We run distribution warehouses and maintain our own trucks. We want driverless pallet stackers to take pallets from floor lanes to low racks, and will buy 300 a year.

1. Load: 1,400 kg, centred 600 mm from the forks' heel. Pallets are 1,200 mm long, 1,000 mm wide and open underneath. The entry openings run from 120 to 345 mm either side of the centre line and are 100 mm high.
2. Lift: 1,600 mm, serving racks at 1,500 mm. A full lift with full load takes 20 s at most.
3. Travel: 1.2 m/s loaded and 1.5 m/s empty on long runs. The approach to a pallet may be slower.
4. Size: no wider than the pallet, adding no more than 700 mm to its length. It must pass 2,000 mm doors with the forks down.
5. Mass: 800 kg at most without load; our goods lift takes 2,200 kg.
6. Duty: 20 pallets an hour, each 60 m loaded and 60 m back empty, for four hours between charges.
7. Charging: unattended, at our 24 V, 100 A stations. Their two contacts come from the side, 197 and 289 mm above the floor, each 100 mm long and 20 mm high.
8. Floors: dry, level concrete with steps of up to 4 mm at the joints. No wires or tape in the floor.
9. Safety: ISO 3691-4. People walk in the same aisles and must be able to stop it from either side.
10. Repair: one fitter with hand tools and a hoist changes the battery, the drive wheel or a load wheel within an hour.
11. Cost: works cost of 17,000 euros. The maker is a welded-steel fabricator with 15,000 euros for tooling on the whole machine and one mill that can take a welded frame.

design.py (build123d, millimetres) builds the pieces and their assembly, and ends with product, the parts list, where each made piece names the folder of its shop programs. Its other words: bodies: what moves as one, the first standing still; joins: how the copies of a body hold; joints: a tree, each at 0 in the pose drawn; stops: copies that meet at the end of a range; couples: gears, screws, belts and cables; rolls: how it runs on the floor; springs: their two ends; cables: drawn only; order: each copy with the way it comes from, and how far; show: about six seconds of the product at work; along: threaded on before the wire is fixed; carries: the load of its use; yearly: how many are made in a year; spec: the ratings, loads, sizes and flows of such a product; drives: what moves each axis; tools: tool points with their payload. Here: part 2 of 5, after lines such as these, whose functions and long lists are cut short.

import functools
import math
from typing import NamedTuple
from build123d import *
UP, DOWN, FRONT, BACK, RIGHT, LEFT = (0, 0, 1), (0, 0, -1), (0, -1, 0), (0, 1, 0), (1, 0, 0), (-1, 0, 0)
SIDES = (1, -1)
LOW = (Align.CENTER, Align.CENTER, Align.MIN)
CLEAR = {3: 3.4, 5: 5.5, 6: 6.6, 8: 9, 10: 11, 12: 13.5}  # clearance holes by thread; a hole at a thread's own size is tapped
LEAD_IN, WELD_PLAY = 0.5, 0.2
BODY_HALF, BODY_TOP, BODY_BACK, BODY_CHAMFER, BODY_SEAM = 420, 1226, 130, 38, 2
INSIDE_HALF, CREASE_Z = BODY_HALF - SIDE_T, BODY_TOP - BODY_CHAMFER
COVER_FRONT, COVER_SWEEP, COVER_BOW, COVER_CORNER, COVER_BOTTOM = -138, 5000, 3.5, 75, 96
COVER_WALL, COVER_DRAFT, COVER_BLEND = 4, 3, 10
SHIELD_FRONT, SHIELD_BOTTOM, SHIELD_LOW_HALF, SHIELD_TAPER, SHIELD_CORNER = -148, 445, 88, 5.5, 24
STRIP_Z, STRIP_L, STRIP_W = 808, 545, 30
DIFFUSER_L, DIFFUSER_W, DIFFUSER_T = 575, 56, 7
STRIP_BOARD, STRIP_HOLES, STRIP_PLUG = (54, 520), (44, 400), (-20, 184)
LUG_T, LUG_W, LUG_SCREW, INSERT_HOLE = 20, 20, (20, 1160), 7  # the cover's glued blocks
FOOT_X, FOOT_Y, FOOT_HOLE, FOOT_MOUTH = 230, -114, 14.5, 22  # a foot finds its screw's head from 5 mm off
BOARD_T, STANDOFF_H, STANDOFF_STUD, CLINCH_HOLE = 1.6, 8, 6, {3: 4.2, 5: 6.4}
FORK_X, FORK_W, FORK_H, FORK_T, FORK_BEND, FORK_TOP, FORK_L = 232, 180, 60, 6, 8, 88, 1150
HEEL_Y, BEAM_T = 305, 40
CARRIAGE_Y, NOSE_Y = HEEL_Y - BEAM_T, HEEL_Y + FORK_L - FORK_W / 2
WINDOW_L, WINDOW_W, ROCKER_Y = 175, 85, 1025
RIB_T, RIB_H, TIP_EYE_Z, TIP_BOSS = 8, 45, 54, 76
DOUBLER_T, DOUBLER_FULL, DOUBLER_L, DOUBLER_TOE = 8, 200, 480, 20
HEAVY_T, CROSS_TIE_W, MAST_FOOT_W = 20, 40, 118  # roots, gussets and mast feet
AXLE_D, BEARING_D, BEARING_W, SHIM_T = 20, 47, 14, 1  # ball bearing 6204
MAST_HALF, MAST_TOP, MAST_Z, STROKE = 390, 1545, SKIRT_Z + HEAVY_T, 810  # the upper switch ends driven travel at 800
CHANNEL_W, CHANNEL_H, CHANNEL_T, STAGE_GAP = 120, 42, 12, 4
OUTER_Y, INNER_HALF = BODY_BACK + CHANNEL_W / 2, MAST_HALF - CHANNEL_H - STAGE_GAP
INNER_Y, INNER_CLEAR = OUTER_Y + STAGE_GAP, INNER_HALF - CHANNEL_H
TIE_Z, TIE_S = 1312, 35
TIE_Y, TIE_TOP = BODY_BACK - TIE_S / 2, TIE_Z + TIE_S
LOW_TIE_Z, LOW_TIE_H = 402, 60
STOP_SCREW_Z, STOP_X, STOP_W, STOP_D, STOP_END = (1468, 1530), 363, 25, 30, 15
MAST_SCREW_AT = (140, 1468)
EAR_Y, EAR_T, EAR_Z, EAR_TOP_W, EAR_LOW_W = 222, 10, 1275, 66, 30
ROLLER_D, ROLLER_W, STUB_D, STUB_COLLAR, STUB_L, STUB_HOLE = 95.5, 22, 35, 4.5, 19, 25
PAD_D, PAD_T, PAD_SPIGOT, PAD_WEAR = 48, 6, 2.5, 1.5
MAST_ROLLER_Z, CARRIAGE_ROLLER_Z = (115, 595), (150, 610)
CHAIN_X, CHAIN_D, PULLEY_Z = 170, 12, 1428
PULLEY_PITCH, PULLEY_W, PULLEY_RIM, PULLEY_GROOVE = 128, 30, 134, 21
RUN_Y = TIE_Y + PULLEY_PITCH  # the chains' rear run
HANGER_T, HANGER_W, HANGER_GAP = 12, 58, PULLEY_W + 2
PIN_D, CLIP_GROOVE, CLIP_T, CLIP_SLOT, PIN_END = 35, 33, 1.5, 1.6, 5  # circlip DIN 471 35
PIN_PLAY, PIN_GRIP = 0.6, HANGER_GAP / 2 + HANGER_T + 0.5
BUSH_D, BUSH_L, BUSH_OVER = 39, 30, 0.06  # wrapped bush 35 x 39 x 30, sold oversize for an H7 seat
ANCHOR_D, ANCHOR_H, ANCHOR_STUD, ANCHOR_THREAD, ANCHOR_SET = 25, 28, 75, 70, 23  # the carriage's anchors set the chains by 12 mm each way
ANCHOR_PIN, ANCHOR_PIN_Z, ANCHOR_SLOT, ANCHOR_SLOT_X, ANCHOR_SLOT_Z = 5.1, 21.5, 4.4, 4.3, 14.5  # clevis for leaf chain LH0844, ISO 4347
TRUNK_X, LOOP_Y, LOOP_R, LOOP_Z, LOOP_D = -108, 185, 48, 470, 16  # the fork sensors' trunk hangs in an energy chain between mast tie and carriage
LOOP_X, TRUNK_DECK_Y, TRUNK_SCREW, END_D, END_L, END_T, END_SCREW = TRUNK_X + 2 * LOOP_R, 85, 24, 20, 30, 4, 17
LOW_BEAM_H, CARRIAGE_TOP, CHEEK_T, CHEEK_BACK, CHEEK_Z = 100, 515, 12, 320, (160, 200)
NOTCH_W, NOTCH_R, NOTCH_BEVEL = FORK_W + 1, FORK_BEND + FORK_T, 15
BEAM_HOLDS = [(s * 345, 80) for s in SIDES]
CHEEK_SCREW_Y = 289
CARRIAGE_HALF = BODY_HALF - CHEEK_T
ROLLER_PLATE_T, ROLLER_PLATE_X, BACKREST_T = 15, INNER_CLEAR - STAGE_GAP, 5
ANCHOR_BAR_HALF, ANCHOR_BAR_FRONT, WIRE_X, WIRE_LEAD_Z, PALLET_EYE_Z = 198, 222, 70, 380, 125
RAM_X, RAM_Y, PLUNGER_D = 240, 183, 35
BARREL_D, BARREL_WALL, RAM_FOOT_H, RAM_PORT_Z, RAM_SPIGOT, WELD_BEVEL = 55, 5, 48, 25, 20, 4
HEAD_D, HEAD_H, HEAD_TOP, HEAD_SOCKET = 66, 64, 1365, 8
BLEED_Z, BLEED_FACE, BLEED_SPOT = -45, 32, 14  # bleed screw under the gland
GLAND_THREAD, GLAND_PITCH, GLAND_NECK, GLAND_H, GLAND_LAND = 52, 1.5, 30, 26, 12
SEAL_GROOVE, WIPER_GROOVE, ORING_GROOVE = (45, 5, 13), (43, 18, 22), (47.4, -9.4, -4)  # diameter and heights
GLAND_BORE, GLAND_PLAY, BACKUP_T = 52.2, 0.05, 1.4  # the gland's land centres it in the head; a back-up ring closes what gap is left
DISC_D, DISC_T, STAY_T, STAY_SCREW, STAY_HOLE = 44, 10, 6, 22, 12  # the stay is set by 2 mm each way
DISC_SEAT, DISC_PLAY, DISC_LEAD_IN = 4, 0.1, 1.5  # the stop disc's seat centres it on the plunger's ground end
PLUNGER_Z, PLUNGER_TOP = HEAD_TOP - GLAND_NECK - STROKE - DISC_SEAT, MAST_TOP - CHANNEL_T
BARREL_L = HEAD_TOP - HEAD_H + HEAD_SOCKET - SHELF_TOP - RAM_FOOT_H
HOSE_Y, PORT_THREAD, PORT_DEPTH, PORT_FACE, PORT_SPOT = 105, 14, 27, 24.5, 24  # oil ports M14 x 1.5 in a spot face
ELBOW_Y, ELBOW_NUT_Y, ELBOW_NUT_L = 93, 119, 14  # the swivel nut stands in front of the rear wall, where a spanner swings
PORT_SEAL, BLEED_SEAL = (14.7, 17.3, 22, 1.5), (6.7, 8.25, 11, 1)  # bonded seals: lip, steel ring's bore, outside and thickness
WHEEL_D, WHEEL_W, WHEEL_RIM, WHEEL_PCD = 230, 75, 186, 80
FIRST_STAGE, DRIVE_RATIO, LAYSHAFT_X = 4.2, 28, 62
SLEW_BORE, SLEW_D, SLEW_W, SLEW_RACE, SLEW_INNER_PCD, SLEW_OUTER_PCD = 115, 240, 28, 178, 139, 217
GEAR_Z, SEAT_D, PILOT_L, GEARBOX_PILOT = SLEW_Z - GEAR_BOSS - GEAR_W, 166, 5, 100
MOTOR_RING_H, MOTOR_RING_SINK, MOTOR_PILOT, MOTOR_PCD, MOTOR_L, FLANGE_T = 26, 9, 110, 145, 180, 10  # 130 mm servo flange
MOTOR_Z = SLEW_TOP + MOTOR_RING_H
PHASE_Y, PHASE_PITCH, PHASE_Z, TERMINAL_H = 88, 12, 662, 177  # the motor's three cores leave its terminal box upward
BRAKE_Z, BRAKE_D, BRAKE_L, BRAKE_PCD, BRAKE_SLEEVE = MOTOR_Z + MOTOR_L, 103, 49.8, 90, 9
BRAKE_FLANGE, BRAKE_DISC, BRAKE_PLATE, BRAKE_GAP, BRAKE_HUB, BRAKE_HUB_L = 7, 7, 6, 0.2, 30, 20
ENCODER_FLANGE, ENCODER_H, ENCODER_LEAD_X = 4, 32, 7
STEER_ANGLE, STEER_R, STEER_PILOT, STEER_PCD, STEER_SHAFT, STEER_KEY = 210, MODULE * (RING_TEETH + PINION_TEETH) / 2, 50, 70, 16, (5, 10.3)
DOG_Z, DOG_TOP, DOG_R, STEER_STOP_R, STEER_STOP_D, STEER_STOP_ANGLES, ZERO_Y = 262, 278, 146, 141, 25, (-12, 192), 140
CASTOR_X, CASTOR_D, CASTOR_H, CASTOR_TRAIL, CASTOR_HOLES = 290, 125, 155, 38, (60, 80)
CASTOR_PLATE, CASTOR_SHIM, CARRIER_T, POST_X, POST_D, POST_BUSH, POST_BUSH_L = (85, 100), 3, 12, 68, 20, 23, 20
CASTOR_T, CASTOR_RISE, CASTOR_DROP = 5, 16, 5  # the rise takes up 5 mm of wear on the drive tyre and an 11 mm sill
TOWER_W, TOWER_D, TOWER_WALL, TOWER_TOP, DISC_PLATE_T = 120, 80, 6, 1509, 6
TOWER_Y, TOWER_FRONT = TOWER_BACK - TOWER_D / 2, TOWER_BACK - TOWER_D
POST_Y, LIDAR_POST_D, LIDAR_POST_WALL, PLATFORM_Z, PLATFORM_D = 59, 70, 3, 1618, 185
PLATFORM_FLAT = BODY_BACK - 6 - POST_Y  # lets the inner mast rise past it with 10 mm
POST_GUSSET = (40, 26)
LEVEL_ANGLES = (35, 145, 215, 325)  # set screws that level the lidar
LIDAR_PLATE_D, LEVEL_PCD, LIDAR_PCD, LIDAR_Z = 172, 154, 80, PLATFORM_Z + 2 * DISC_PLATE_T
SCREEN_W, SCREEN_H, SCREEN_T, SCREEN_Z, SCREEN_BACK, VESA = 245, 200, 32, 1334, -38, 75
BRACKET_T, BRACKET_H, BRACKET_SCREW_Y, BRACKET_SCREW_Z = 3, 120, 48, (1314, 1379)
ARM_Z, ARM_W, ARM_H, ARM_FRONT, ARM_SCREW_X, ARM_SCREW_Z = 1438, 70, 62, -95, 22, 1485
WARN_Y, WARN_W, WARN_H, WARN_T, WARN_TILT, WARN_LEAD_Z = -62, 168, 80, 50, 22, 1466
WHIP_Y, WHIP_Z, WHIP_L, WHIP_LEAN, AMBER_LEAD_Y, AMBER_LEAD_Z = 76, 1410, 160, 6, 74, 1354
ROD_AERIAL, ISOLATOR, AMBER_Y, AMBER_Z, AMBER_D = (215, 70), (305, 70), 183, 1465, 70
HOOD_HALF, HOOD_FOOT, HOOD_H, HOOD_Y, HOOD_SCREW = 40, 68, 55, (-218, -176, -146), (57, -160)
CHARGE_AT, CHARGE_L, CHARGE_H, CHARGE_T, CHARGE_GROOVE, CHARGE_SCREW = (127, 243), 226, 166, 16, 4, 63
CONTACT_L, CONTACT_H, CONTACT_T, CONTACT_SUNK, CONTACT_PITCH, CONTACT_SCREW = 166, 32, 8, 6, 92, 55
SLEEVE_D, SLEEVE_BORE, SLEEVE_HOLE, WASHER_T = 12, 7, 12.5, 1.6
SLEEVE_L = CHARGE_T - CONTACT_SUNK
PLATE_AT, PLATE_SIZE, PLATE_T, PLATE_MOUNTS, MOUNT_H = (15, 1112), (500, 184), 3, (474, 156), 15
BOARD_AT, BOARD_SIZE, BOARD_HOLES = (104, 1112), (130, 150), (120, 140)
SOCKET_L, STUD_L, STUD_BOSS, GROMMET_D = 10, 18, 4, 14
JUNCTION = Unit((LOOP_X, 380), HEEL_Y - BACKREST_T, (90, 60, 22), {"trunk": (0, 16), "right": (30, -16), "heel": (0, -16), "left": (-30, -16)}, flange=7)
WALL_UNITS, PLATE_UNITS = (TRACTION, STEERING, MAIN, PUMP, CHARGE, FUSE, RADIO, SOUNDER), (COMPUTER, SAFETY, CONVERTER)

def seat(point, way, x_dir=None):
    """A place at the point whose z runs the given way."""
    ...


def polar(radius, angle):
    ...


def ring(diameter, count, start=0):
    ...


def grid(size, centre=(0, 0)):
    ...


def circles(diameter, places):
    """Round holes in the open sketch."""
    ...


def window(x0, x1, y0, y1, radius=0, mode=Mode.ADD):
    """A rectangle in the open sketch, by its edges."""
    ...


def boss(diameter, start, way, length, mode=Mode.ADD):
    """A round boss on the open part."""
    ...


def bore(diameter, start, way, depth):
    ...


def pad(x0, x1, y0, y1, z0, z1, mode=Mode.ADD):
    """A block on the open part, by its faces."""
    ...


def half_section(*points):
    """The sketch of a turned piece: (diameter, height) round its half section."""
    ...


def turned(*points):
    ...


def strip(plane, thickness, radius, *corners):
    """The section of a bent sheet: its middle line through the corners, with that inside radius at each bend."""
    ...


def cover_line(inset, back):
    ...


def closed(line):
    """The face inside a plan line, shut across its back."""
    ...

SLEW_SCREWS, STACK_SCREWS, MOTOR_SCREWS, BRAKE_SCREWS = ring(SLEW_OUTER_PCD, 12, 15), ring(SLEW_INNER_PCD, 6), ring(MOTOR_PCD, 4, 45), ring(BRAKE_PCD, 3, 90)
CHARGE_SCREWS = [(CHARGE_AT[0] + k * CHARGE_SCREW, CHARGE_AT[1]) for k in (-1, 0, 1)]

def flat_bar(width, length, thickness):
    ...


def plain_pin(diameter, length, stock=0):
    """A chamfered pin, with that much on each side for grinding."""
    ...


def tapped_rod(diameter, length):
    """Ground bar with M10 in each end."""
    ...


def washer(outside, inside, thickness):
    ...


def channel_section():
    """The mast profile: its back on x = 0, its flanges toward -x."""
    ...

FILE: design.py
def outer_channel(side):
    with BuildPart() as channel:
        extrude(channel_section(), MAST_TOP - MAST_Z)
        for z in STOP_SCREW_Z:
            bore(CLEAR[10], (STOP_X - MAST_HALF, -CHANNEL_W / 2, z - MAST_Z), BACK, CHANNEL_T)
        bore(10, (0, AMBER_Y - OUTER_Y, AMBER_Z - MAST_Z), LEFT, CHANNEL_T)
        bore(5, (0, MAST_SCREW_AT[0] - OUTER_Y, MAST_SCREW_AT[1] - MAST_Z), LEFT, 14)
        if side < 0:
            mirror(about=Plane.YZ, mode=Mode.REPLACE)
    return channel.part


def inner_channel(side):
    with BuildPart() as channel:
        extrude(channel_section(), MAST_TOP - MAST_Z)
        for z in MAST_ROLLER_Z:
            bore(STUB_HOLE, (0, OUTER_Y - INNER_Y, z - MAST_Z), LEFT, CHANNEL_T)
        if side < 0:
            mirror(about=Plane.YZ, mode=Mode.REPLACE)
    return channel.part


def make_outer_channel_right():
    return outer_channel(1)


def make_outer_channel_left():
    return outer_channel(-1)


def make_inner_channel_right():
    return inner_channel(1)


def make_inner_channel_left():
    return inner_channel(-1)


def make_top_tie():
    """A length of the mast profile, laid with its back up."""
    with BuildPart() as tie:
        extrude(Plane((0, 0, 0), x_dir=UP, z_dir=RIGHT) * channel_section(), INNER_CLEAR, both=True)
        for s in SIDES:
            bore(CLEAR[10], (s * RAM_X, RAM_Y - INNER_Y, 0), DOWN, CHANNEL_T)
    return tie.part


def make_low_tie():
    return flat_bar(2 * INNER_CLEAR, LOW_TIE_H, CHANNEL_T)


def make_mast_tie():
    with BuildPart() as tie:
        Box(2 * MAST_HALF, TIE_S, TIE_S, align=LOW)
        with Locations(*[(s * CHAIN_X, 0, 0) for s in SIDES]):
            Hole(CLEAR[12] / 2)
        with Locations((TRUNK_X, 0, 0)):
            Hole(16 / 2)
        with Locations(*[(TRUNK_X + s * TRUNK_SCREW, 0, TIE_S) for s in SIDES]):
            Hole(6 / 2, 16)
        with Locations(*[(s * RAM_X + k * STAY_SCREW, 0, TIE_S) for s in SIDES for k in SIDES]):
            Hole(8 / 2, 24)
    return tie.part


def chain_end_holes(x, y):
    circles(END_D + 1, [(x, y)])
    circles(5, [(x + s * END_SCREW, y) for s in SIDES])


def make_trunk_bracket():
    """Holds the energy chain's fixed end; it is screwed to the mast tie once the inner mast is in"""
    half, reach = TRUNK_SCREW + 11, LOOP_Y - TIE_Y
    with BuildPart() as bracket:
        with BuildSketch():
            window(-half, half, -15, reach + 18, 6)
            window(-13, 13, -30, 13, 6, Mode.SUBTRACT)  # the gland
            circles(CLEAR[6], [(s * TRUNK_SCREW, 0) for s in SIDES])
            chain_end_holes(0, reach)
        extrude(amount=STAY_T)
    return bracket.part


def make_mast_ear():
    """Lifting eye and lamp guard."""
    high = MAST_TOP - EAR_Z
    with BuildPart() as ear:
        with BuildSketch(Plane.XZ) as outline:
            Polygon((0, 0), (EAR_LOW_W, 0), (EAR_TOP_W, high - 55), (EAR_TOP_W, high - 4), (0, high - 4), align=None)
            fillet(outline.vertices().filter_by(lambda v: v.X > 0), 22)
            with Locations((EAR_TOP_W - 23, high - 42)):
                SlotOverall(40, 22, rotation=90, mode=Mode.SUBTRACT)
        extrude(amount=EAR_T / 2, both=True)
    return ear.part


def make_mast_stop():
    with BuildPart() as stop:  # the upper mast roller meets it just beyond the stroke
        pad(-STOP_W / 2, STOP_W / 2, 0, STOP_D, -STOP_END, STOP_SCREW_Z[1] - STOP_SCREW_Z[0] + STOP_END)
        for z in STOP_SCREW_Z:
            bore(10, (0, 0, z - STOP_SCREW_Z[0]), BACK, STOP_D)
    return stop.part


def make_roller_stub():
    top, c, spigot, journal = STUB_COLLAR + STUB_L, LEAD_IN, STUB_HOLE - 0.2, STUB_D - 0.04
    with BuildPart() as stub:
        revolve(half_section((0, -10), (spigot - 2 * c, -10), (spigot, c - 10), (spigot, 0), (PAD_D, 0), (PAD_D, STUB_COLLAR), (journal, STUB_COLLAR),
                             (journal, top - 2 * c), (journal - 4 * c, top), (0, top)), Axis.Z)
        bore(8, (0, 0, top), DOWN, 20)
    return stub.part


def make_thrust_pad():
    """Holds the roller on its stub and takes the side thrust on the channel's web"""
    spigot, head = STUB_D - 0.2, 2 * CLEAR[8]
    return turned((CLEAR[8], -PAD_SPIGOT), (spigot, -PAD_SPIGOT), (spigot, 0), (PAD_D, 0), (PAD_D, PAD_T - 1), (PAD_D - 2, PAD_T), (head, PAD_T), (head, PAD_T - PAD_WEAR), (CLEAR[8], 0))


def make_pulley_hanger():
    with BuildPart() as hanger:
        with BuildSketch():
            Circle(HANGER_W / 2)
            window(-HANGER_W / 2, HANGER_W / 2, 0, PLUNGER_TOP - PULLEY_Z)
            circles(PIN_D + PIN_PLAY, [(0, 0)])
        extrude(amount=HANGER_T / 2, both=True)
        bore(6, (0, 0, 0), RIGHT, HANGER_W)  # its set screw keeps the pin from turning
    return hanger.part


def make_chain_pulley():
    end, groove, tread, c = PULLEY_W / 2, PULLEY_GROOVE / 2, PULLEY_PITCH - CHAIN_D, LEAD_IN
    upper = [(BUSH_D, end - c), (BUSH_D + 2 * c, end), (PULLEY_RIM - 2, end), (PULLEY_RIM, end - 1), (PULLEY_RIM, groove), (tread, groove)]
    return turned(*upper, *[(d, -z) for d, z in reversed(upper)])


def make_pulley_pin():
    near, far = PIN_GRIP, PIN_GRIP + CLIP_SLOT
    with BuildPart() as pin:
        add(plain_pin(PIN_D, 2 * (PIN_GRIP + PIN_END)))
        for s in SIDES:
            revolve(half_section((CLIP_GROOVE, s * near), (PIN_D + 2, s * near), (PIN_D + 2, s * far), (CLIP_GROOVE, s * far)), Axis.Z, mode=Mode.SUBTRACT)
    return pin.part


def chain_anchor_blank():
    return turned((0, -ANCHOR_STUD), (9.6, -ANCHOR_STUD), (12, 1.2 - ANCHOR_STUD), (12, 0), (ANCHOR_D, 0), (ANCHOR_D, ANCHOR_H - 1), (ANCHOR_D - 2, ANCHOR_H), (0, ANCHOR_H))


def make_chain_anchor():
    with BuildPart() as anchor:  # three fingers on an M12 stud take the chain's two pairs of inner plates
        add(chain_anchor_blank())
        for s in SIDES:
            pad(s * ANCHOR_SLOT_X - ANCHOR_SLOT / 2, s * ANCHOR_SLOT_X + ANCHOR_SLOT / 2, -ANCHOR_D, ANCHOR_D, ANCHOR_SLOT_Z, ANCHOR_H, Mode.SUBTRACT)
        bore(ANCHOR_PIN, (-ANCHOR_D, 0, ANCHOR_PIN_Z), RIGHT, 2 * ANCHOR_D)
    return anchor.part


# Lift cylinders

def ram_foot_blank():
    """Its bevel and the barrel's square end make the groove for a full butt weld, which the plug backs"""
    c, spigot, plug, top = LEAD_IN, RAM_SPIGOT - 0.2, BARREL_D - 2 * BARREL_WALL - 0.4, RAM_FOOT_H + 6
    return turned((0, -10), (spigot - 4 * c, -10), (spigot, 2 * c - 10), (spigot, 0), (BARREL_D, 0), (BARREL_D, RAM_FOOT_H - WELD_BEVEL), (BARREL_D - 2 * WELD_BEVEL, RAM_FOOT_H),
                  (plug, RAM_FOOT_H), (plug, top - 2 * c), (plug - 4 * c, top), (0, top))


def make_ram_foot():
    with BuildPart() as foot:
        add(ram_foot_blank())
        bore(8, (0, 0, RAM_FOOT_H + 6), DOWN, RAM_FOOT_H + 6 - RAM_PORT_Z)
        bore(PORT_SPOT, (0, -PORT_FACE, RAM_PORT_Z), FRONT, PORT_SPOT)
        bore(PORT_THREAD, (0, -PORT_FACE, RAM_PORT_Z), BACK, PORT_DEPTH)
    return foot.part


def make_ram_barrel():
    return washer(BARREL_D, BARREL_D - 2 * BARREL_WALL, BARREL_L)


def ram_head_blank():
    socket, land, seal, relief = BARREL_D + 0.3, DISC_D + 2, GLAND_BORE, GLAND_THREAD + 1.5
    return turned((socket, -HEAD_H), (HEAD_D, -HEAD_H), (HEAD_D, 0), (seal + 2, 0), (seal, -1), (seal, -GLAND_LAND), (GLAND_THREAD, -GLAND_LAND),
                  (GLAND_THREAD, -GLAND_NECK), (relief, -GLAND_NECK), (relief, -GLAND_NECK - 7), (land, -GLAND_NECK - 7), (land, HEAD_SOCKET - HEAD_H), (socket, HEAD_SOCKET - HEAD_H))


def make_ram_head():
    with BuildPart() as head:
        add(ram_head_blank())
        bore(BLEED_SPOT, (0, BLEED_FACE, BLEED_Z), BACK, BLEED_SPOT)
        bore(6, (0, 0, BLEED_Z), BACK, HEAD_D)
    return head.part


def ram_gland_blank():
    way, land, c = PLUNGER_D + 0.3, GLAND_BORE - GLAND_PLAY, LEAD_IN
    grooves = [p for d, low, high in (WIPER_GROOVE, SEAL_GROOVE) for p in ((way, high), (d, high), (d, low), (way, low))]
    root, low, high = ORING_GROOVE
    return turned((BUSH_D + 2 * c, -GLAND_NECK), (GLAND_THREAD - 2, -GLAND_NECK), (GLAND_THREAD, 1 - GLAND_NECK), (GLAND_THREAD, low), (root, low), (root, high), (land, high), (land, 0),
                  (HEAD_D, 0), (HEAD_D, GLAND_H - 2),
                  (HEAD_D - 4, GLAND_H), (way, GLAND_H), *grooves, (way, BUSH_L - GLAND_NECK), (BUSH_D, BUSH_L - GLAND_NECK), (BUSH_D, c - GLAND_NECK))


def make_ram_gland():
    with BuildPart() as gland:
        add(ram_gland_blank())
        for s in SIDES:
            bore(5, (s * 27, 0, GLAND_H), DOWN, 6)  # pin spanner
    return gland.part


def make_plunger():
    return tapped_rod(PLUNGER_D, PLUNGER_TOP - PLUNGER_Z)


def make_stop_disc():
    """Guides the plunger's end and meets the gland at full stroke; oil passes round its rim, and its chamfer leads it from the head back into the barrel"""
    c, seat_d, top = DISC_LEAD_IN, PLUNGER_D + DISC_PLAY, DISC_T + DISC_SEAT
    return turned((CLEAR[10], 0), (DISC_D - 2 * c, 0), (DISC_D, c), (DISC_D, top), (seat_d, top), (seat_d, DISC_T), (CLEAR[10], DISC_T))


def make_ram_stay():
    half = HEAD_D / 2 + 6
    with BuildPart() as stay:
        with BuildSketch() as outline:
            Circle(half)
            window(-half, half, TIE_Y - RAM_Y - 15, 0)
            fillet(outline.vertices().group_by(Axis.Y)[0], 6)
            circles(HEAD_D + 0.6, [(0, 0)])
            circles(STAY_HOLE, [(s * STAY_SCREW, TIE_Y - RAM_Y) for s in SIDES])
        extrude(amount=STAY_T)
    return stay.part


# Carriage and forks

def low_beam_blank():
    """Each fork passes through a notch"""
    half = FORK_X + FORK_W / 2 + BEAM_T
    with BuildPart() as beam:
        with BuildSketch(Plane.XZ):
            window(-half, half, -FORK_H, LOW_BEAM_H)
            with Locations(*[(s * FORK_X, -FORK_H) for s in SIDES]):
                RectangleRounded(NOTCH_W, 2 * FORK_H, NOTCH_R, mode=Mode.SUBTRACT)
            circles(CLEAR[6], BEAM_HOLDS)
        extrude(amount=BEAM_T / 2, both=True)
        bore(18, (0, -BEAM_T / 2, PALLET_EYE_Z - FORK_TOP), BACK, BEAM_T)
    return beam.part


def make_low_beam():
    """Both bevels round each fork are welded full. The front weld is ground flush for the roller plate; the rear one is built up and ground to a hollow heel, its radius the bevel's size"""
    with BuildPart() as beam:
        add(low_beam_blank())
        rims = beam.faces().filter_by(Axis.Y).edges()
        chamfer(rims.filter_by(lambda edge: abs(abs(edge.center().X) - FORK_X) < NOTCH_W / 2 + 1), NOTCH_BEVEL)
    return beam.part


def make_top_beam():
    return flat_bar(2 * CARRIAGE_HALF, BEAM_T, BEAM_T)


def make_backrest():
    with BuildPart() as sheet:
        with BuildSketch(Plane.XZ):
            window(-CARRIAGE_HALF, CARRIAGE_HALF, FORK_TOP + LOW_BEAM_H, CARRIAGE_TOP - BEAM_T)
            circles(5, JUNCTION.screws())
        extrude(amount=BACKREST_T)
    return sheet.part


def make_carriage_cheek():
    with BuildPart() as cheek:
        with BuildSketch(Plane.YZ) as outline:
            deep = CHEEK_BACK - CARRIAGE_Y
            Polygon((0, CHEEK_Z[0]), (deep, CHEEK_Z[1]), (deep, CARRIAGE_TOP), (0, CARRIAGE_TOP), align=None)
            fillet(outline.vertices().group_by(Axis.X)[-1], 6)
        extrude(amount=CHEEK_T / 2, both=True)
        bore(6, (0, CHEEK_SCREW_Y - CARRIAGE_Y, CARRIAGE_TOP), DOWN, 18)
    return cheek.part


def make_roller_plate():
    """Reaches between the beams to the backrest, so that the forks' moment enters it round a corner"""
    back, (low, high) = CARRIAGE_Y - INNER_Y, CARRIAGE_ROLLER_Z
    with BuildPart() as plate:
        with BuildSketch(Plane.YZ) as outline:
            Polygon((-38, FORK_TOP), (back, FORK_TOP), (back, CARRIAGE_TOP + 15), (38, high + 42), (-38, high + 42), align=None)
            fillet(outline.vertices().filter_by(lambda v: v.X < back - 1), 24)
            window(0, back + BEAM_T - BACKREST_T, FORK_TOP + LOW_BEAM_H, CARRIAGE_TOP - BEAM_T)
            circles(STUB_HOLE, [(0, low), (0, high)])
        extrude(amount=ROLLER_PLATE_T / 2, both=True)
    return plate.part


def make_anchor_bar():
    with BuildPart() as bar:
        with BuildSketch() as outline:
            window(-ANCHOR_BAR_HALF, ANCHOR_BAR_HALF, ANCHOR_BAR_FRONT - RUN_Y, CARRIAGE_Y - RUN_Y)
            fillet(outline.vertices().group_by(Axis.Y)[0], 12)
            circles(CLEAR[12], [(s * CHAIN_X, 0) for s in SIDES])
            window(LOOP_X - 30, LOOP_X + 30, LOOP_Y - 26 - RUN_Y, 0, 6)
            chain_end_holes(LOOP_X, LOOP_Y - RUN_Y)
            circles(16, [(LOOP_X, 0)])
            circles(5, [(WIRE_X, 0)])
        extrude(amount=HEAVY_T)
    return bar.part


def make_fork():
    """Its origin lies on the top face, under the heel."""
    x, z = FORK_W / 2 - FORK_T / 2, -FORK_T / 2
    with BuildPart() as fork:
        extrude(strip(Plane.XZ.offset(BEAM_T), FORK_T, FORK_BEND, (-x, -FORK_H), (-x, z), (x, z), (x, -FORK_H)), NOSE_Y - CARRIAGE_Y, dir=BACK)
        with BuildSketch():
            with Locations((0, ROCKER_Y - HEEL_Y)):
                RectangleRounded(WINDOW_W, WINDOW_L, 10)
        extrude(amount=-FORK_T, mode=Mode.SUBTRACT)
    return fork.part


def make_fork_rib():
    return flat_bar(RIB_T, NOSE_Y - CARRIAGE_Y, RIB_H)


def make_fork_doubler():
    """Welded to the rib and to the fork's top, it draws the root's load from the folded corner. The tip sensor's lead runs behind it"""
    high = FORK_H - FORK_T
    with BuildPart() as doubler:
        with BuildSketch(Plane.YZ):
            Polygon((0, 0), (0, -high), (DOUBLER_FULL, -high), (DOUBLER_L, -DOUBLER_TOE), (DOUBLER_L, 0), align=None)
        extrude(amount=DOUBLER_T / 2, both=True)
    return doubler.part


def fork_nose_casting():
    with BuildPart() as nose:
        for inset, mode in ((0, Mode.ADD), (FORK_T, Mode.SUBTRACT)):
            with BuildSketch(Plane.XZ) as section:
                window(0, FORK_W / 2 - inset, -FORK_H, -inset)
                fillet(section.vertices().group_by(Axis.X)[-1].sort_by(Axis.Y)[-1], FORK_BEND + FORK_T - inset)
            revolve(axis=Axis.Z, revolution_arc=180, mode=mode)
        pad(-17, 17, TIP_BOSS, FORK_W / 2 - FORK_T, -FORK_H, -FORK_T)  # seat of the tip sensor
    return nose.part


def make_fork_nose():
    with BuildPart() as nose:
        add(fork_nose_casting())
        bore(18, (0, TIP_BOSS, TIP_EYE_Z - FORK_TOP), BACK, 20)
    return nose.part


# Tower

def make_tower():
    with BuildPart() as tower:
        with BuildSketch():
            RectangleRounded(TOWER_W, TOWER_D, 2 * TOWER_WALL)
            RectangleRounded(TOWER_W - 2 * TOWER_WALL, TOWER_D - 2 * TOWER_WALL, TOWER_WALL, mode=Mode.SUBTRACT)
        extrude(amount=TOWER_TOP - BODY_TOP)
        across = [(5, BRACKET_SCREW_Y, z) for z in BRACKET_SCREW_Z] + [(6, WHIP_Y, WHIP_Z), (GROMMET_D, AMBER_LEAD_Y, AMBER_LEAD_Z)]
        for d, y, z in across:
            bore(d, (-TOWER_W, y - TOWER_Y, z - BODY_TOP), RIGHT, 2 * TOWER_W)
        for d, x, z in ((GROMMET_D, 0, SCREEN_Z), (GROMMET_D, 0, WARN_LEAD_Z), *[(5, s * ARM_SCREW_X, ARM_SCREW_Z) for s in SIDES]):
            bore(d, (x, -TOWER_D / 2, z - BODY_TOP), BACK, TOWER_WALL)
    return tower.part


def make_tower_cap():
    with BuildPart() as cap:
        with BuildSketch():
            RectangleRounded(TOWER_W, TOWER_D, 2 * TOWER_WALL)
            circles(40, [(0, POST_Y - TOWER_Y)])
        extrude(amount=DISC_PLATE_T)
    return cap.part


def make_lidar_post():
    return washer(LIDAR_POST_D, LIDAR_POST_D - 2 * LIDAR_POST_WALL, PLATFORM_Z - TOWER_TOP - DISC_PLATE_T)


def make_post_gusset():
    """Under the platform's front; its origin lies in the corner that it fills."""
    reach, drop = POST_GUSSET
    with BuildPart() as gusset:
        with BuildSketch(Plane.YZ):
            Polygon((0, 0), (-reach, 0), (-reach, -5), (-5, -drop), (0, -drop), align=None)
        extrude(amount=DISC_PLATE_T / 2, both=True)
    return gusset.part


def make_platform():
    with BuildPart() as platform:
        with BuildSketch():
            Circle(PLATFORM_D / 2)
            window(-PLATFORM_D, PLATFORM_D, PLATFORM_FLAT, PLATFORM_D, mode=Mode.SUBTRACT)
            circles(40, [(0, 0)])
            circles(6, ring(LEVEL_PCD, 4, 45) + [polar(LEVEL_PCD / 2, a) for a in LEVEL_ANGLES])
        extrude(amount=DISC_PLATE_T)
    return platform.part


def make_lidar_plate():
    with BuildPart() as plate:
        with BuildSketch():
            Circle(LIDAR_PLATE_D / 2)
            window(-PLATFORM_D, PLATFORM_D, PLATFORM_FLAT, PLATFORM_D, mode=Mode.SUBTRACT)
            circles(30, [(0, 0)])
            circles(CLEAR[6], ring(LEVEL_PCD, 4, 45))
        extrude(amount=DISC_PLATE_T)
        with Locations(*[seat((x, y, 0), DOWN) for x, y in ring(LIDAR_PCD, 3, 90)]):
            CounterSinkHole(CLEAR[6] / 2, 13.5 / 2, counter_sink_angle=90)
    return plate.part


def make_screen_bracket():
    """A U round the tower; its origin lies on the screen's back."""
    x, y, back = TOWER_W / 2 + BRACKET_T / 2, BRACKET_T / 2, BRACKET_SCREW_Y + 14 - SCREEN_BACK
    with BuildPart() as bracket:
        extrude(strip(Plane.XY, BRACKET_T, BRACKET_T, (-x, back), (-x, y), (x, y), (x, back)), BRACKET_H / 2, both=True)
        for z in BRACKET_SCREW_Z:
            bore(CLEAR[5], (-TOWER_W, BRACKET_SCREW_Y - SCREEN_BACK, z - SCREEN_Z), RIGHT, 2 * TOWER_W)
        for d, (u, v) in ((30, (0, 0)), *[(CLEAR[5], p) for p in grid((VESA, VESA))]):  # holes at 75 x 75
            bore(d, (u, 0, v), BACK, BRACKET_T)
    return bracket.part


def make_lamp_arm():
    """An angle on the tower's front; its origin lies in its outer corner."""
    t = BRACKET_T
    with BuildPart() as arm:
        extrude(strip(Plane.YZ, t, t, (ARM_FRONT - TOWER_FRONT, t / 2), (-t / 2, t / 2), (-t / 2, ARM_H)), ARM_W / 2, both=True)
        bore(GROMMET_D, (0, 0, WARN_LEAD_Z - ARM_Z), FRONT, t)
        for s in SIDES:
            bore(CLEAR[5], (s * ARM_SCREW_X, 0, ARM_SCREW_Z - ARM_Z), FRONT, t)
            bore(CLEAR[5], (s * ARM_SCREW_X, WARN_Y - TOWER_FRONT, 0), UP, t)
    return arm.part


def make_scanner_hood():
    t, (front, cheek, back) = BRACKET_T, HOOD_Y
    right = [(HOOD_HALF - t / 2, HOOD_H - t / 2), (HOOD_HALF - t / 2, t / 2), (HOOD_FOOT, t / 2)]
    with BuildPart() as hood:
        extrude(strip(Plane.XZ, t, t, *[(-x, z) for x, z in reversed(right)], *right), back - cheek, dir=FRONT)
        with BuildSketch(Plane.XY.offset(HOOD_H)) as visor:
            window(7 - HOOD_HALF, HOOD_HALF - 7, front - back, cheek - back)
            fillet(visor.vertices().group_by(Axis.Y)[0], 14)
        extrude(amount=-t)
        for s in SIDES:
            bore(CLEAR[5], (s * HOOD_SCREW[0], HOOD_SCREW[1] - back, 0), UP, t)
    return hood.part


# Cover

@functools.cache
def cover_form(inset):
    """The cover's solid shape, inset from its outer face; it runs on below the cover and behind it."""
    slope, low, ramp, reach = inset * math.sqrt(2), COVER_BOTTOM - 30, 20, 60
    with BuildPart() as crown:
        with BuildSketch(Plane.XY.offset(CREASE_Z - ramp - slope)) as plan:
            add(closed(cover_line(-ramp, 300)))
        extrude(amount=BODY_CHAMFER + ramp + 8, taper=45)
        extrude(plan.sketch, -BODY_TOP)
        with Locations(Location((0, 0, BODY_TOP - inset), (COVER_DRAFT, 0, 0))):
            Box(1000, 1000, 100, align=LOW, mode=Mode.SUBTRACT)
    with BuildPart() as form:
        with BuildSketch(Plane.XY.offset(low)):
            add(closed(cover_line(inset, reach)))
        extrude(amount=BODY_TOP + 100)
        with BuildSketch(Plane.XZ.offset(-SHIELD_FRONT - ramp)) as shield:
            grow = ramp - slope
            foot, head = SHIELD_BOTTOM - grow, BODY_TOP + 40
            half = lambda z: SHIELD_LOW_HALF + grow + (z - SHIELD_BOTTOM) * math.tan(math.radians(SHIELD_TAPER))
            Polygon((-half(foot), foot), (half(foot), foot), (half(head), head), (-half(head), head), align=None)
            fillet(shield.vertices(), SHIELD_CORNER + grow)
        extrude(amount=ramp - inset, taper=45)
        fillet(form.faces().sort_by(Axis.Y)[0].edges(), COVER_BLEND - inset)
        fillet(next(face for face in form.faces() if face.inner_wires()).inner_wires()[0].edges(), COVER_BLEND + inset)
        add(crown.part, mode=Mode.INTERSECT)
        top = form.faces().filter_by(GeomType.PLANE).sort_by(Axis.Z)[-1]
        fillet(top.edges().filter_by(lambda e: e.center().Y < reach - 1), COVER_BLEND - inset)
        crease = form.edges().filter_by(lambda e: CREASE_Z - ramp < e.bounding_box().min.Z and e.bounding_box().max.Z < CREASE_Z + 0.1 and e.center().Y < reach - 1)
        fillet(crease, COVER_BLEND - inset)
    return form.part


def cover_shell():
    with BuildPart() as shell:
        add(cover_form(0))
        pad(-500, 500, -200, 0, COVER_BOTTOM, BODY_TOP + 10, Mode.INTERSECT)
        add(cover_form(COVER_WALL), mode=Mode.SUBTRACT)
    return shell.part


def make_cover():
    with BuildPart() as cover:
        add(cover_shell())
        with BuildSketch(Plane.XZ.offset(-SHIELD_FRONT)):
            with Locations((0, STRIP_Z)):
                SlotOverall(STRIP_L, STRIP_W, rotation=90)
        extrude(amount=-COVER_WALL, mode=Mode.SUBTRACT)
    return cover.part


def make_cover_lug():
    """Glued inside the cover's flank, it reaches behind the side plate; its origin lies on that plate's inside"""
    with BuildPart() as lug:
        with BuildSketch():
            window(-LUG_W, LUG_W, -48, 0)
            add(Pos(-INSIDE_HALF, 0) * closed(cover_line(COVER_WALL + 0.1, 0)), mode=Mode.INTERSECT)
            window(-LUG_W, 0, -10, LUG_SCREW[0] + 14)
        extrude(amount=LUG_T / 2, both=True)
        bore(INSERT_HOLE, (0, LUG_SCREW[0], 0), LEFT, LUG_W)
    return lug.part

def make_cover_foot():
    """Glued inside the cover's lower edge, it stands over a screw's head on the base plate"""
    with BuildPart() as foot:
        with BuildSketch():
            window(-26, 26, -30, 16)
            add(Pos(-FOOT_X, -FOOT_Y) * closed(cover_line(COVER_WALL + 0.1, 0)), mode=Mode.INTERSECT)
        extrude(amount=LUG_T)
        with Locations((0, 0, LUG_T), seat((0, 0, 0), DOWN)):  # the left one lies on its other face
            CounterSinkHole(FOOT_HOLE / 2, FOOT_MOUTH / 2, LUG_T, counter_sink_angle=90)
    return foot.part


def make_diffuser():
    """Its flange lies inside the cover; its raised face fills the slot."""
    with BuildPart() as diffuser:
        with BuildSketch():
            RectangleRounded(DIFFUSER_L, DIFFUSER_W, 10)
            circles(3, grid(STRIP_HOLES[::-1]))
        extrude(amount=-DIFFUSER_T)
        with BuildSketch():
            SlotOverall(STRIP_L - 0.6, STRIP_W - 0.6)
        extrude(amount=COVER_WALL + 1)
    return diffuser.part


# Electrics

def bare_board(size, holes):
    with BuildPart() as board:
        with BuildSketch():
            Rectangle(*size)
            circles(3.2, grid(holes))
        extrude(amount=BOARD_T)
    return board.part


def make_strip_board():
    return bare_board(STRIP_BOARD, STRIP_HOLES)


def make_vehicle_board():
    return bare_board(BOARD_SIZE, BOARD_HOLES)


def make_electrical_plate():
    about = lambda places: [(x - PLATE_AT[0], z - PLATE_AT[1]) for x, z in places]
    with BuildPart() as plate:
        with BuildSketch():
            RectangleRounded(*PLATE_SIZE, 8)
            circles(CLEAR[5], grid(PLATE_MOUNTS))
            circles(CLINCH_HOLE[5], about(p for unit in PLATE_UNITS for p in unit.screws()))
            circles(CLINCH_HOLE[3], about(grid(BOARD_HOLES, BOARD_AT)))
        extrude(amount=PLATE_T)
    return plate.part


def make_charging_block():
    with BuildPart() as block:
        with BuildSketch():
            RectangleRounded(CHARGE_L, CHARGE_H, 8)
        extrude(amount=CHARGE_T)
        chamfer(block.edges().group_by(Axis.Z)[-1], 3)
        with BuildSketch(Plane.XY.offset(CHARGE_T)):
            with GridLocations(0, CONTACT_PITCH, 1, 2):
                RectangleRounded(CONTACT_L + 0.6, CONTACT_H + 0.6, 6.3)
        extrude(amount=-CONTACT_SUNK, mode=Mode.SUBTRACT)
        with BuildSketch(Plane.XY.offset(CHARGE_T)):
            SlotOverall(CHARGE_L - 24, 20)
        extrude(amount=-CHARGE_GROOVE, mode=Mode.SUBTRACT)
        with Locations(*[(y - CHARGE_AT[0], 0) for y, _ in CHARGE_SCREWS]):
            Hole(CLEAR[6] / 2)
        with Locations(*grid((2 * CONTACT_SCREW, CONTACT_PITCH))):
            Hole(SLEEVE_HOLE / 2)
    return block.part


def make_contact_sleeve():
    """Carries the current and the nut's force through the block, so that no plastic lies in the joint; two more hold each lug 15 mm off the side plate"""
    return washer(SLEEVE_D, SLEEVE_BORE, SLEEVE_L)


def make_charging_contact():
    with BuildPart() as contact:
        with BuildSketch():
            RectangleRounded(CONTACT_L, CONTACT_H, 6)
        extrude(amount=CONTACT_T)
        with Locations(*[(s * CONTACT_SCREW, 0, CONTACT_T) for s in SIDES]):
            CounterSinkHole(CLEAR[6] / 2, 13.5 / 2, counter_sink_angle=90)
    return contact.part


# Standard parts

SOCKET_HEAD = {3: 5.5, 5: 8.5, 6: 10, 8: 13, 10: 16}
BUTTON_HEAD = {5: (9.5, 2.75), 6: (10.5, 3.3), 8: (14, 4.4), 10: (17.5, 5.5)}
KEY_SIZE = {3: 2.5, 5: 4, 6: 5, 8: 6, 10: 8}
NUT_SIZE = {5: (8, 4.7), 6: (10, 5.2), 8: (13, 6.8), 12: (18, 10.8)}


def hexagon(flats, z):
    with BuildSketch(Plane.XY.offset(z)) as section:
        RegularPolygon(flats / 2, 6, major_radius=False)
    return section.sketch


def shank(d, length):
    return [(0, -length), (d - 1, -length), (d, 0.5 - length)]


@functools.cache
def cap_screw(d, length):
    with BuildPart() as screw:
        revolve(half_section(*shank(d, length), (d, 0), (SOCKET_HEAD[d], 0), (SOCKET_HEAD[d], 0.9 * d), (SOCKET_HEAD[d] - 0.2 * d, d), (0, d)), Axis.Z)
        extrude(hexagon(KEY_SIZE[d], d), -0.55 * d, mode=Mode.SUBTRACT)
    return screw.part


@functools.cache
def button_screw(d, length):
    head, high = BUTTON_HEAD[d]
    with BuildPart() as screw:
        revolve(half_section(*shank(d, length), (d, 0), (head, 0), (head, 0.15 * high), (0.8 * head, 0.62 * high), (0.48 * head, high), (0, high)), Axis.Z)
        extrude(hexagon(0.62 * d, high), -0.6 * high, mode=Mode.SUBTRACT)
    return screw.part


@functools.cache
def sunk_screw(d, length):
    with BuildPart() as screw:
        revolve(half_section(*shank(d, length), (d, -0.62 * d), (2.24 * d, 0), (0, 0)), Axis.Z)
        extrude(hexagon(0.64 * d, 0), -0.42 * d, mode=Mode.SUBTRACT)
    return screw.part


def hex_bolt(d, length):
    with BuildPart() as bolt:
        revolve(half_section(*shank(d, length), (d, 0), (0, 0)), Axis.Z)
        extrude(hexagon(NUT_SIZE[d][0], 0), round(0.6 * d + 0.5, 1))
    return bolt.part


def set_screw(d, length):
    with BuildPart() as screw:
        revolve(half_section(*shank(d, length), (d, 0), (0, 0)), Axis.Z)
        extrude(hexagon(d / 2, 0), -d / 2, mode=Mode.SUBTRACT)
    return screw.part


@functools.cache
def hex_nut(d, flats, height):
    with BuildPart() as nut:
        extrude(hexagon(flats, 0), height)
        Hole(d / 2)
    return nut.part


def make_standoff():
    with BuildPart() as standoff:
        extrude(hexagon(5.5, 0), STANDOFF_H)
        boss(3, (0, 0, 0), DOWN, STANDOFF_STUD)
        bore(3, (0, 0, STANDOFF_H), DOWN, 6)
    return standoff.part


def clinch_nut(d, body, high):
    return turned((d, -0.9), (CLINCH_HOLE[d], -0.9), (CLINCH_HOLE[d], 0), (body, 0), (body, high), (d, high))


def cable_gland(d, flats, dome, high, way):
    with BuildPart() as gland:
        revolve(half_section((0, -8), (d, -8), (d, 0), (0.8 * flats, 0), (0.8 * flats, 5.5), (dome, 5.5), (dome, high - 5), (0.72 * dome, high), (0, high)), Axis.Z)
        extrude(hexagon(flats, 0), 3.5)
        Hole(way / 2)
    return gland.part


def seal_ring(size):
    _, web, outside, thickness = size
    return washer(outside, web, thickness)


def seal_lip(size):
    """A bonded seal's rubber, which stands 15% proud on each side until it is tightened."""
    inside, web, _, t = size
    crest = (2 * inside + web) / 3
    return turned((inside, 0.3 * t), (crest, -0.15 * t), (web, 0), (web, t), (crest, 1.15 * t), (inside, 0.7 * t))


def make_anchor_clip():
    with BuildPart() as clip:
        with BuildSketch():
            Circle(9 / 2)
            circles(4, [(0, 0)])
            Polygon((1.7, 0), (1.7, 1.6), (2.6, 5), (-2.6, 5), (-1.7, 1.6), (-1.7, 0), align=None, mode=Mode.SUBTRACT)
        extrude(amount=0.7)
    return clip.part


def make_circlip():
    with BuildPart() as clip:
        with BuildSketch():
            with Locations((0, -1)):
                Circle(19.5)
            with Locations((0, 19)):
                RectangleRounded(15, 8, 3)
            circles(CLIP_GROOVE, [(0, 0)])
            circles(2.5, [(4, 20), (-4, 20)])
            window(-1, 1, 0, 30, mode=Mode.SUBTRACT)
        extrude(amount=CLIP_T)
    return clip.part


def bearing_inner(inside, race, width):
    """An inner ring with its rolling elements drawn as one ridge."""
    return turned((inside, 0), (race, 0), (race, 0.3 * width), (race + 0.4 * width, width / 2), (race, 0.7 * width), (race, width), (inside, width))


def bearing_outer(outside, race, width, edge):
    race += 0.2
    return turned((race, 0), (outside - 2 * edge, 0), (outside, edge), (outside, width - edge), (outside - 2 * edge, width), (race, width),
                  (race, 0.7 * width), (race + 0.4 * width, width / 2), (race, 0.3 * width))


def make_load_bearing_outer():
    with BuildPart() as outer:
        Cylinder(BEARING_D / 2, BEARING_W, align=LOW)
        chamfer(outer.edges().filter_by(GeomType.CIRCLE), 0.3)
        Hole(29.2 / 2)
    return outer.part


def make_anchor_pin():
    d, groove = ANCHOR_PIN - 0.05, -ANCHOR_D - 0.2
    return turned((0, groove - 2.5), (d - 1, groove - 2.5), (d, groove - 2), (d, groove - 0.75), (4, groove - 0.75), (4, groove), (d, groove), (d, 0), (8, 0), (8, 2), (0, 2))


def make_rod_seal():
    d, low, high = SEAL_GROOVE
    top = high - low - 1
    return turned((PLUNGER_D - 0.8, 0), (PLUNGER_D + 3, 0), ((PLUNGER_D + d) / 2, 3.5), (d - 3, 0), (d + 0.6, 0), (d, top), (PLUNGER_D + 0.2, top))


def make_wiper():
    d, low, high = WIPER_GROOVE
    return turned((PLUNGER_D + 1, 0), (d, 0), (d, high - low), (PLUNGER_D - 0.4, high - low))


def make_gland_ring():
    with BuildPart() as o_ring:
        Torus((47 + 3) / 2, 3 / 2)
    return o_ring.part


def make_backup_ring():
    with BuildPart() as backup:
        add(washer(GLAND_BORE - GLAND_PLAY, ORING_GROOVE[0], BACKUP_T))
        pad(0, GLAND_BORE, -0.1, 0.1, 0, BACKUP_T, Mode.SUBTRACT)  # its scarf is drawn square
    return backup.part


def make_oil_elbow():
    """Its thread points to -z, its hose end to +y."""
    reach, nut = (RAM_Y - PORT_FACE - PORT_SEAL[3] - y for y in (ELBOW_Y, ELBOW_NUT_Y))
    with BuildPart() as elbow:
        boss(PORT_THREAD, (0, 0, 0), DOWN, 16)
        boss(PORT_SEAL[2], (0, 0, 0), UP, 2)
        extrude(hexagon(19, 2), 8)
        extrude(hexagon(19, nut), ELBOW_NUT_L)  # swivel nut
        boss(18, (0, 0, 8), UP, reach + 1)
        boss(15, (0, 0, reach), BACK, 30)
        bore(8, (0, 0, -16), UP, reach + 21)
        bore(7, (0, 0, reach), BACK, 30)
    return elbow.part


# Swivel castor, 125 x 37

def make_castor_plate():
    t = CASTOR_T
    with BuildPart() as plate:
        with BuildSketch():
            RectangleRounded(*CASTOR_PLATE, 7.5)
            circles(CLEAR[8], grid(CASTOR_HOLES))
        extrude(amount=-t)
        revolve(half_section((0, -t), (46, -t), (59, -10.4), (12, -10.4), (12, -16.2 - t), (18, -16.2 - t), (12, -19.2 - t), (0, -19.2 - t)), Axis.Z)  # upper race and king pin
    return plate.part


def make_castor_fork():
    axle, t = CASTOR_D / 2 - CASTOR_H, CASTOR_T
    x, z = 22 + t / 2, -16 - t / 2
    with BuildPart() as fork:
        extrude(strip(Plane.XZ, t, t, (-x, -CASTOR_H), (-x, z), (x, z), (x, -CASTOR_H)), CASTOR_D, both=True)
        with BuildSketch(Plane.YZ):
            with Locations((CASTOR_TRAIL, axle)):
                Circle(13)
            Polygon((-32, -16), (-32, -28), (CASTOR_TRAIL - 9, axle - 9), (CASTOR_TRAIL + 12, axle + 4), (32, -28), (32, -16), align=None)
        extrude(amount=CASTOR_D, both=True, mode=Mode.INTERSECT)
        revolve(half_section((0, -16), (64, -16), (59, -10.5), (0, -10.5)), Axis.Z)  # lower race
        bore(12.2, (0, 0, 0), DOWN, 24)
        boss(10, (-30, CASTOR_TRAIL, axle), RIGHT, 60)
        for s in SIDES:
            boss(16, (s * (x + t / 2), CASTOR_TRAIL, axle), (s, 0, 0), 6.5)
    return fork.part


def make_castor_wheel():
    upper = [(10.2, 21.8), (22, 21.8), (22, 7.4), (82, 7.4), (82, 17.4), (95, 18.5), (CASTOR_D - 10, 18.5), (CASTOR_D, 13)]
    return turned(*upper, *[(d, -z) for d, z in reversed(upper)])


# Drive unit

def make_slew_outer():
    with BuildPart() as outer:
        add(bearing_outer(SLEW_D, SLEW_RACE, SLEW_W, 1.4))
        with Locations(*SLEW_SCREWS):
            Hole(8 / 2)
    return outer.part


def make_slew_inner():
    with BuildPart() as inner:
        add(bearing_inner(SLEW_BORE, SLEW_RACE, SLEW_W))
        with Locations(*STACK_SCREWS):
            Hole(CLEAR[8] / 2)
    return inner.part


def make_gearbox_case():
    """A helical stage lies over the wheel and a bevel stage beside it, both in oil; the dog at its back meets the steering stops."""
    axle = WHEEL_D / 2
    with BuildPart() as case:
        with BuildSketch(Plane.YZ.offset(42)):
            with Locations((0, axle)):
                Circle(76)
            Polygon((-76, axle), (76, axle), (50, 236), (-50, 236), align=None)
        extrude(amount=56)
        boss(84, (98, 0, axle), RIGHT, 14)
        boss(SEAT_D, (0, 0, 234), UP, GEAR_Z - 234)
        boss(116, (LAYSHAFT_X, 0, 230), UP, 30)
        pad(-WHEEL_W, WHEEL_W / 2 + 4, -60, 60, 228, 234, Mode.SUBTRACT)
        boss(GEARBOX_PILOT - 0.04, (0, 0, GEAR_Z), UP, 8)
        pad(-10, 10, 70, DOG_R, DOG_Z, DOG_TOP)
        bore(104, (LAYSHAFT_X, 0, 238), UP, 18)  # helical wheel's room
        bore(24.1, (0, 0, 238), UP, 18)
        bore(36.1, (0, 0, 256), UP, 60)
        bore(24.1, (LAYSHAFT_X, 0, axle + 40), UP, 90)
        bore(140, (49, 0, axle), RIGHT, 43)  # crown wheel's room
        bore(45.1, (42, 0, axle), RIGHT, 64)
        for x, y in STACK_SCREWS:
            bore(8, (x, y, GEAR_Z), DOWN, 24)
    return case.part


def make_gearbox_input():
    with BuildPart() as shaft:
        revolve(half_section((0, 238.1), (23, 238.1), (23, 256.1), (36, 256.1), (36, MOTOR_Z - 10), (0, MOTOR_Z - 10)), Axis.Z)
        bore(22, (0, 0, MOTOR_Z), DOWN, 46)
        pad(0, 13.8, -3, 3, MOTOR_Z - 46, MOTOR_Z, Mode.SUBTRACT)
    return shaft.part


def make_gearbox_layshaft():
    low = WHEEL_D / 2 + 48
    return turned((0, low), (16, low), (23, low + 20), (24, low + 24), (24, 238.1), (100, 238.1), (100, 255.9), (0, 255.9))


def make_gearbox_output():
    """Crown wheel, shaft and wheel hub; z runs along the axle."""
    with BuildPart() as hub:
        revolve(half_section((0, -2), (49.9, -2), (49.9, 10), (108, 10), (108, 30), (70, 41.9), (45, 41.9), (45, 74), (96, 71), (136, 75), (136, 91.9), (45, 91.9), (45, 105), (0, 105)), Axis.Z)
        for x, y in ring(WHEEL_PCD, 5):
            bore(10, (x, y, 10), UP, 18)
    return hub.part


def make_wheel_rim():
    half = WHEEL_W / 2
    with BuildPart() as rim:
        revolve(half_section((50, -2), (160, -2), (168, -half), (WHEEL_RIM, -half), (WHEEL_RIM, half), (168, half), (160, 10), (50, 10)), Axis.Z)
        with Locations(*ring(WHEEL_PCD, 5)):
            Hole(CLEAR[10] / 2)
    return rim.part


def make_wheel_tyre():
    with BuildPart() as tyre:
        Cylinder(WHEEL_D / 2, WHEEL_W)
        fillet(tyre.edges().filter_by(GeomType.CIRCLE), 8)
        Hole(WHEEL_RIM / 2)
    return tyre.part


def make_traction_stator():
    with BuildPart() as motor:
        with BuildSketch():
            Rectangle(130, 130)
            Circle(SEAT_D / 2, mode=Mode.INTERSECT)
            circles(CLEAR[8], MOTOR_SCREWS)
        extrude(amount=FLANGE_T)
        boss(MOTOR_PILOT - 0.04, (0, 0, 0), DOWN, 4)
        boss(126, (0, 0, 0), UP, MOTOR_L)
        for z in range(24, 110, 14):  # cooling grooves
            revolve(half_section((118, z), (130, z), (130, z + 7), (118, z + 7)), Axis.Z, mode=Mode.SUBTRACT)
        pad(-26, 26, 50, 104, 115, 165)  # terminal box
        with BuildSketch(Plane((0, PHASE_Y, TERMINAL_H))):  # a gland for three cores
            SlotOverall(2 * PHASE_PITCH + 20, 20)
        extrude(amount=-12)
        bore(71, (0, 0, 20), UP, MOTOR_L - 44)
        bore(25.1, (0, 0, -4), UP, MOTOR_L + 4)
        for x, y in BRAKE_SCREWS:
            bore(5, (x, y, MOTOR_L), DOWN, 16)
    return motor.part


def make_traction_rotor():
    top, hub = MOTOR_L - 24.1, MOTOR_L + BRAKE_FLANGE
    with BuildPart() as rotor:
        revolve(half_section((0, -45), (21, -45), (22, -44), (22, -10), (25, -10), (25, 20.1), (70, 20.1), (70, top), (25, top), (25, MOTOR_L), (19, MOTOR_L),
                             (19, hub + 24), (10, hub + 24), (10, MOTOR_L + BRAKE_L + 16), (0, MOTOR_L + BRAKE_L + 16)), Axis.Z)
        pad(0, 13.5, -3, 3, -42, -14)  # keys
        pad(0, 12, -3, 3, hub + 1, hub + BRAKE_HUB_L - 1)
    return rotor.part


def make_brake_body():
    """The coil body stands on sleeves over its steel flange, which is the disc's second friction face. The yoke lifts the plate by hand, to push a dead truck."""
    low, yoke = BRAKE_FLANGE + BRAKE_DISC + BRAKE_PLATE + BRAKE_GAP, BRAKE_D / 2 + 3
    with BuildPart() as body:
        revolve(half_section((BRAKE_HUB + 1, low), (BRAKE_D, low), (BRAKE_D, BRAKE_L - 1), (BRAKE_D - 2, BRAKE_L), (BRAKE_HUB + 1, BRAKE_L)), Axis.Z)
        add(washer(BRAKE_D, BRAKE_HUB + 1, BRAKE_FLANGE))
        with Locations(*BRAKE_SCREWS):
            Cylinder(BRAKE_SLEEVE / 2, low + 1, align=LOW)
            Hole(5.3 / 2)
        extrude(strip(Plane.XY.offset(28), 3, 44, (-yoke, 6), (-yoke, -yoke), (yoke, -yoke), (yoke, 6)), 12, dir=UP)
        for s in SIDES:
            boss(8, (s * (yoke - 6), 0, 34), (s, 0, 0), 10)
        boss(8, (0, -yoke, 34), FRONT, 16)
        boss(14, (0, -yoke - 12, 34), FRONT, 18)
    return body.part


def make_brake_plate():
    with BuildPart() as plate:
        with BuildSketch(Plane.XY.offset(BRAKE_FLANGE + BRAKE_DISC)):
            Circle(BRAKE_D / 2 - 0.5)
            circles(BRAKE_HUB + 1, [(0, 0)])
            circles(BRAKE_SLEEVE + 0.4, BRAKE_SCREWS)
        extrude(amount=BRAKE_PLATE)
    return plate.part


def make_brake_disc():
    rim, low, lining, top = BRAKE_PCD - BRAKE_SLEEVE - 2, BRAKE_FLANGE, BRAKE_FLANGE + BRAKE_DISC, BRAKE_FLANGE + BRAKE_HUB_L
    with BuildPart() as disc:
        revolve(half_section((19, low), (rim, low), (rim, lining), (BRAKE_HUB, lining), (BRAKE_HUB, top), (19, top)), Axis.Z)
        pad(0, 12.3, -3, 3, low, top, Mode.SUBTRACT)
    return disc.part


def make_encoder_case():
    with BuildPart() as case:
        revolve(half_section((34, 0), (BRAKE_D - 4, 0), (BRAKE_D - 4, ENCODER_FLANGE), (58, ENCODER_FLANGE), (56, 26), (0, 26), (0, 18), (34, 18)), Axis.Z)
        with Locations(*BRAKE_SCREWS):
            Hole(CLEAR[5] / 2)
        for s in SIDES:
            boss(12, (s * ENCODER_LEAD_X, 0, ENCODER_H), DOWN, 6)
    return case.part


def make_encoder_ring():
    with BuildPart() as pole_ring:
        add(washer(32, 10.02, 14))
        bore(5, (0, 0, 7), RIGHT, 16)
    return pole_ring.part


def make_steering_motor():
    """Servo and planetary gearbox; the flange lies on z = 0."""
    with BuildPart() as motor:
        with BuildSketch():
            RectangleRounded(62, 62, 5)
        extrude(amount=FLANGE_T)
        revolve(half_section((0, -40), (38, -40), (40, -38), (40, -PILOT_L), (STEER_PILOT - 1, -PILOT_L), (STEER_PILOT - 0.04, LEAD_IN - PILOT_L), (STEER_PILOT - 0.04, 0), (58, 0), (58, 85), (0, 85)), Axis.Z)
        with BuildSketch(Plane.XY.offset(85)):
            RectangleRounded(60, 60, 4)
            circles(14, ring(STEER_PCD + 4, 4, 45))
        extrude(amount=110)
        boss(52, (0, 0, 195), UP, 22)  # absolute encoder
        for s in SIDES:
            boss(16, (s * 13, 0, 217), UP, 8)
        with Locations(*ring(STEER_PCD, 4, 45)):
            Hole(CLEAR[5] / 2, FLANGE_T)
            Cylinder(CLEAR[5] / 2, FLANGE_T, align=LOW, mode=Mode.SUBTRACT)
        bore(22.1, (0, 0, -40), UP, 60)
        bore(46, (0, 0, 20), UP, 12)
    return motor.part
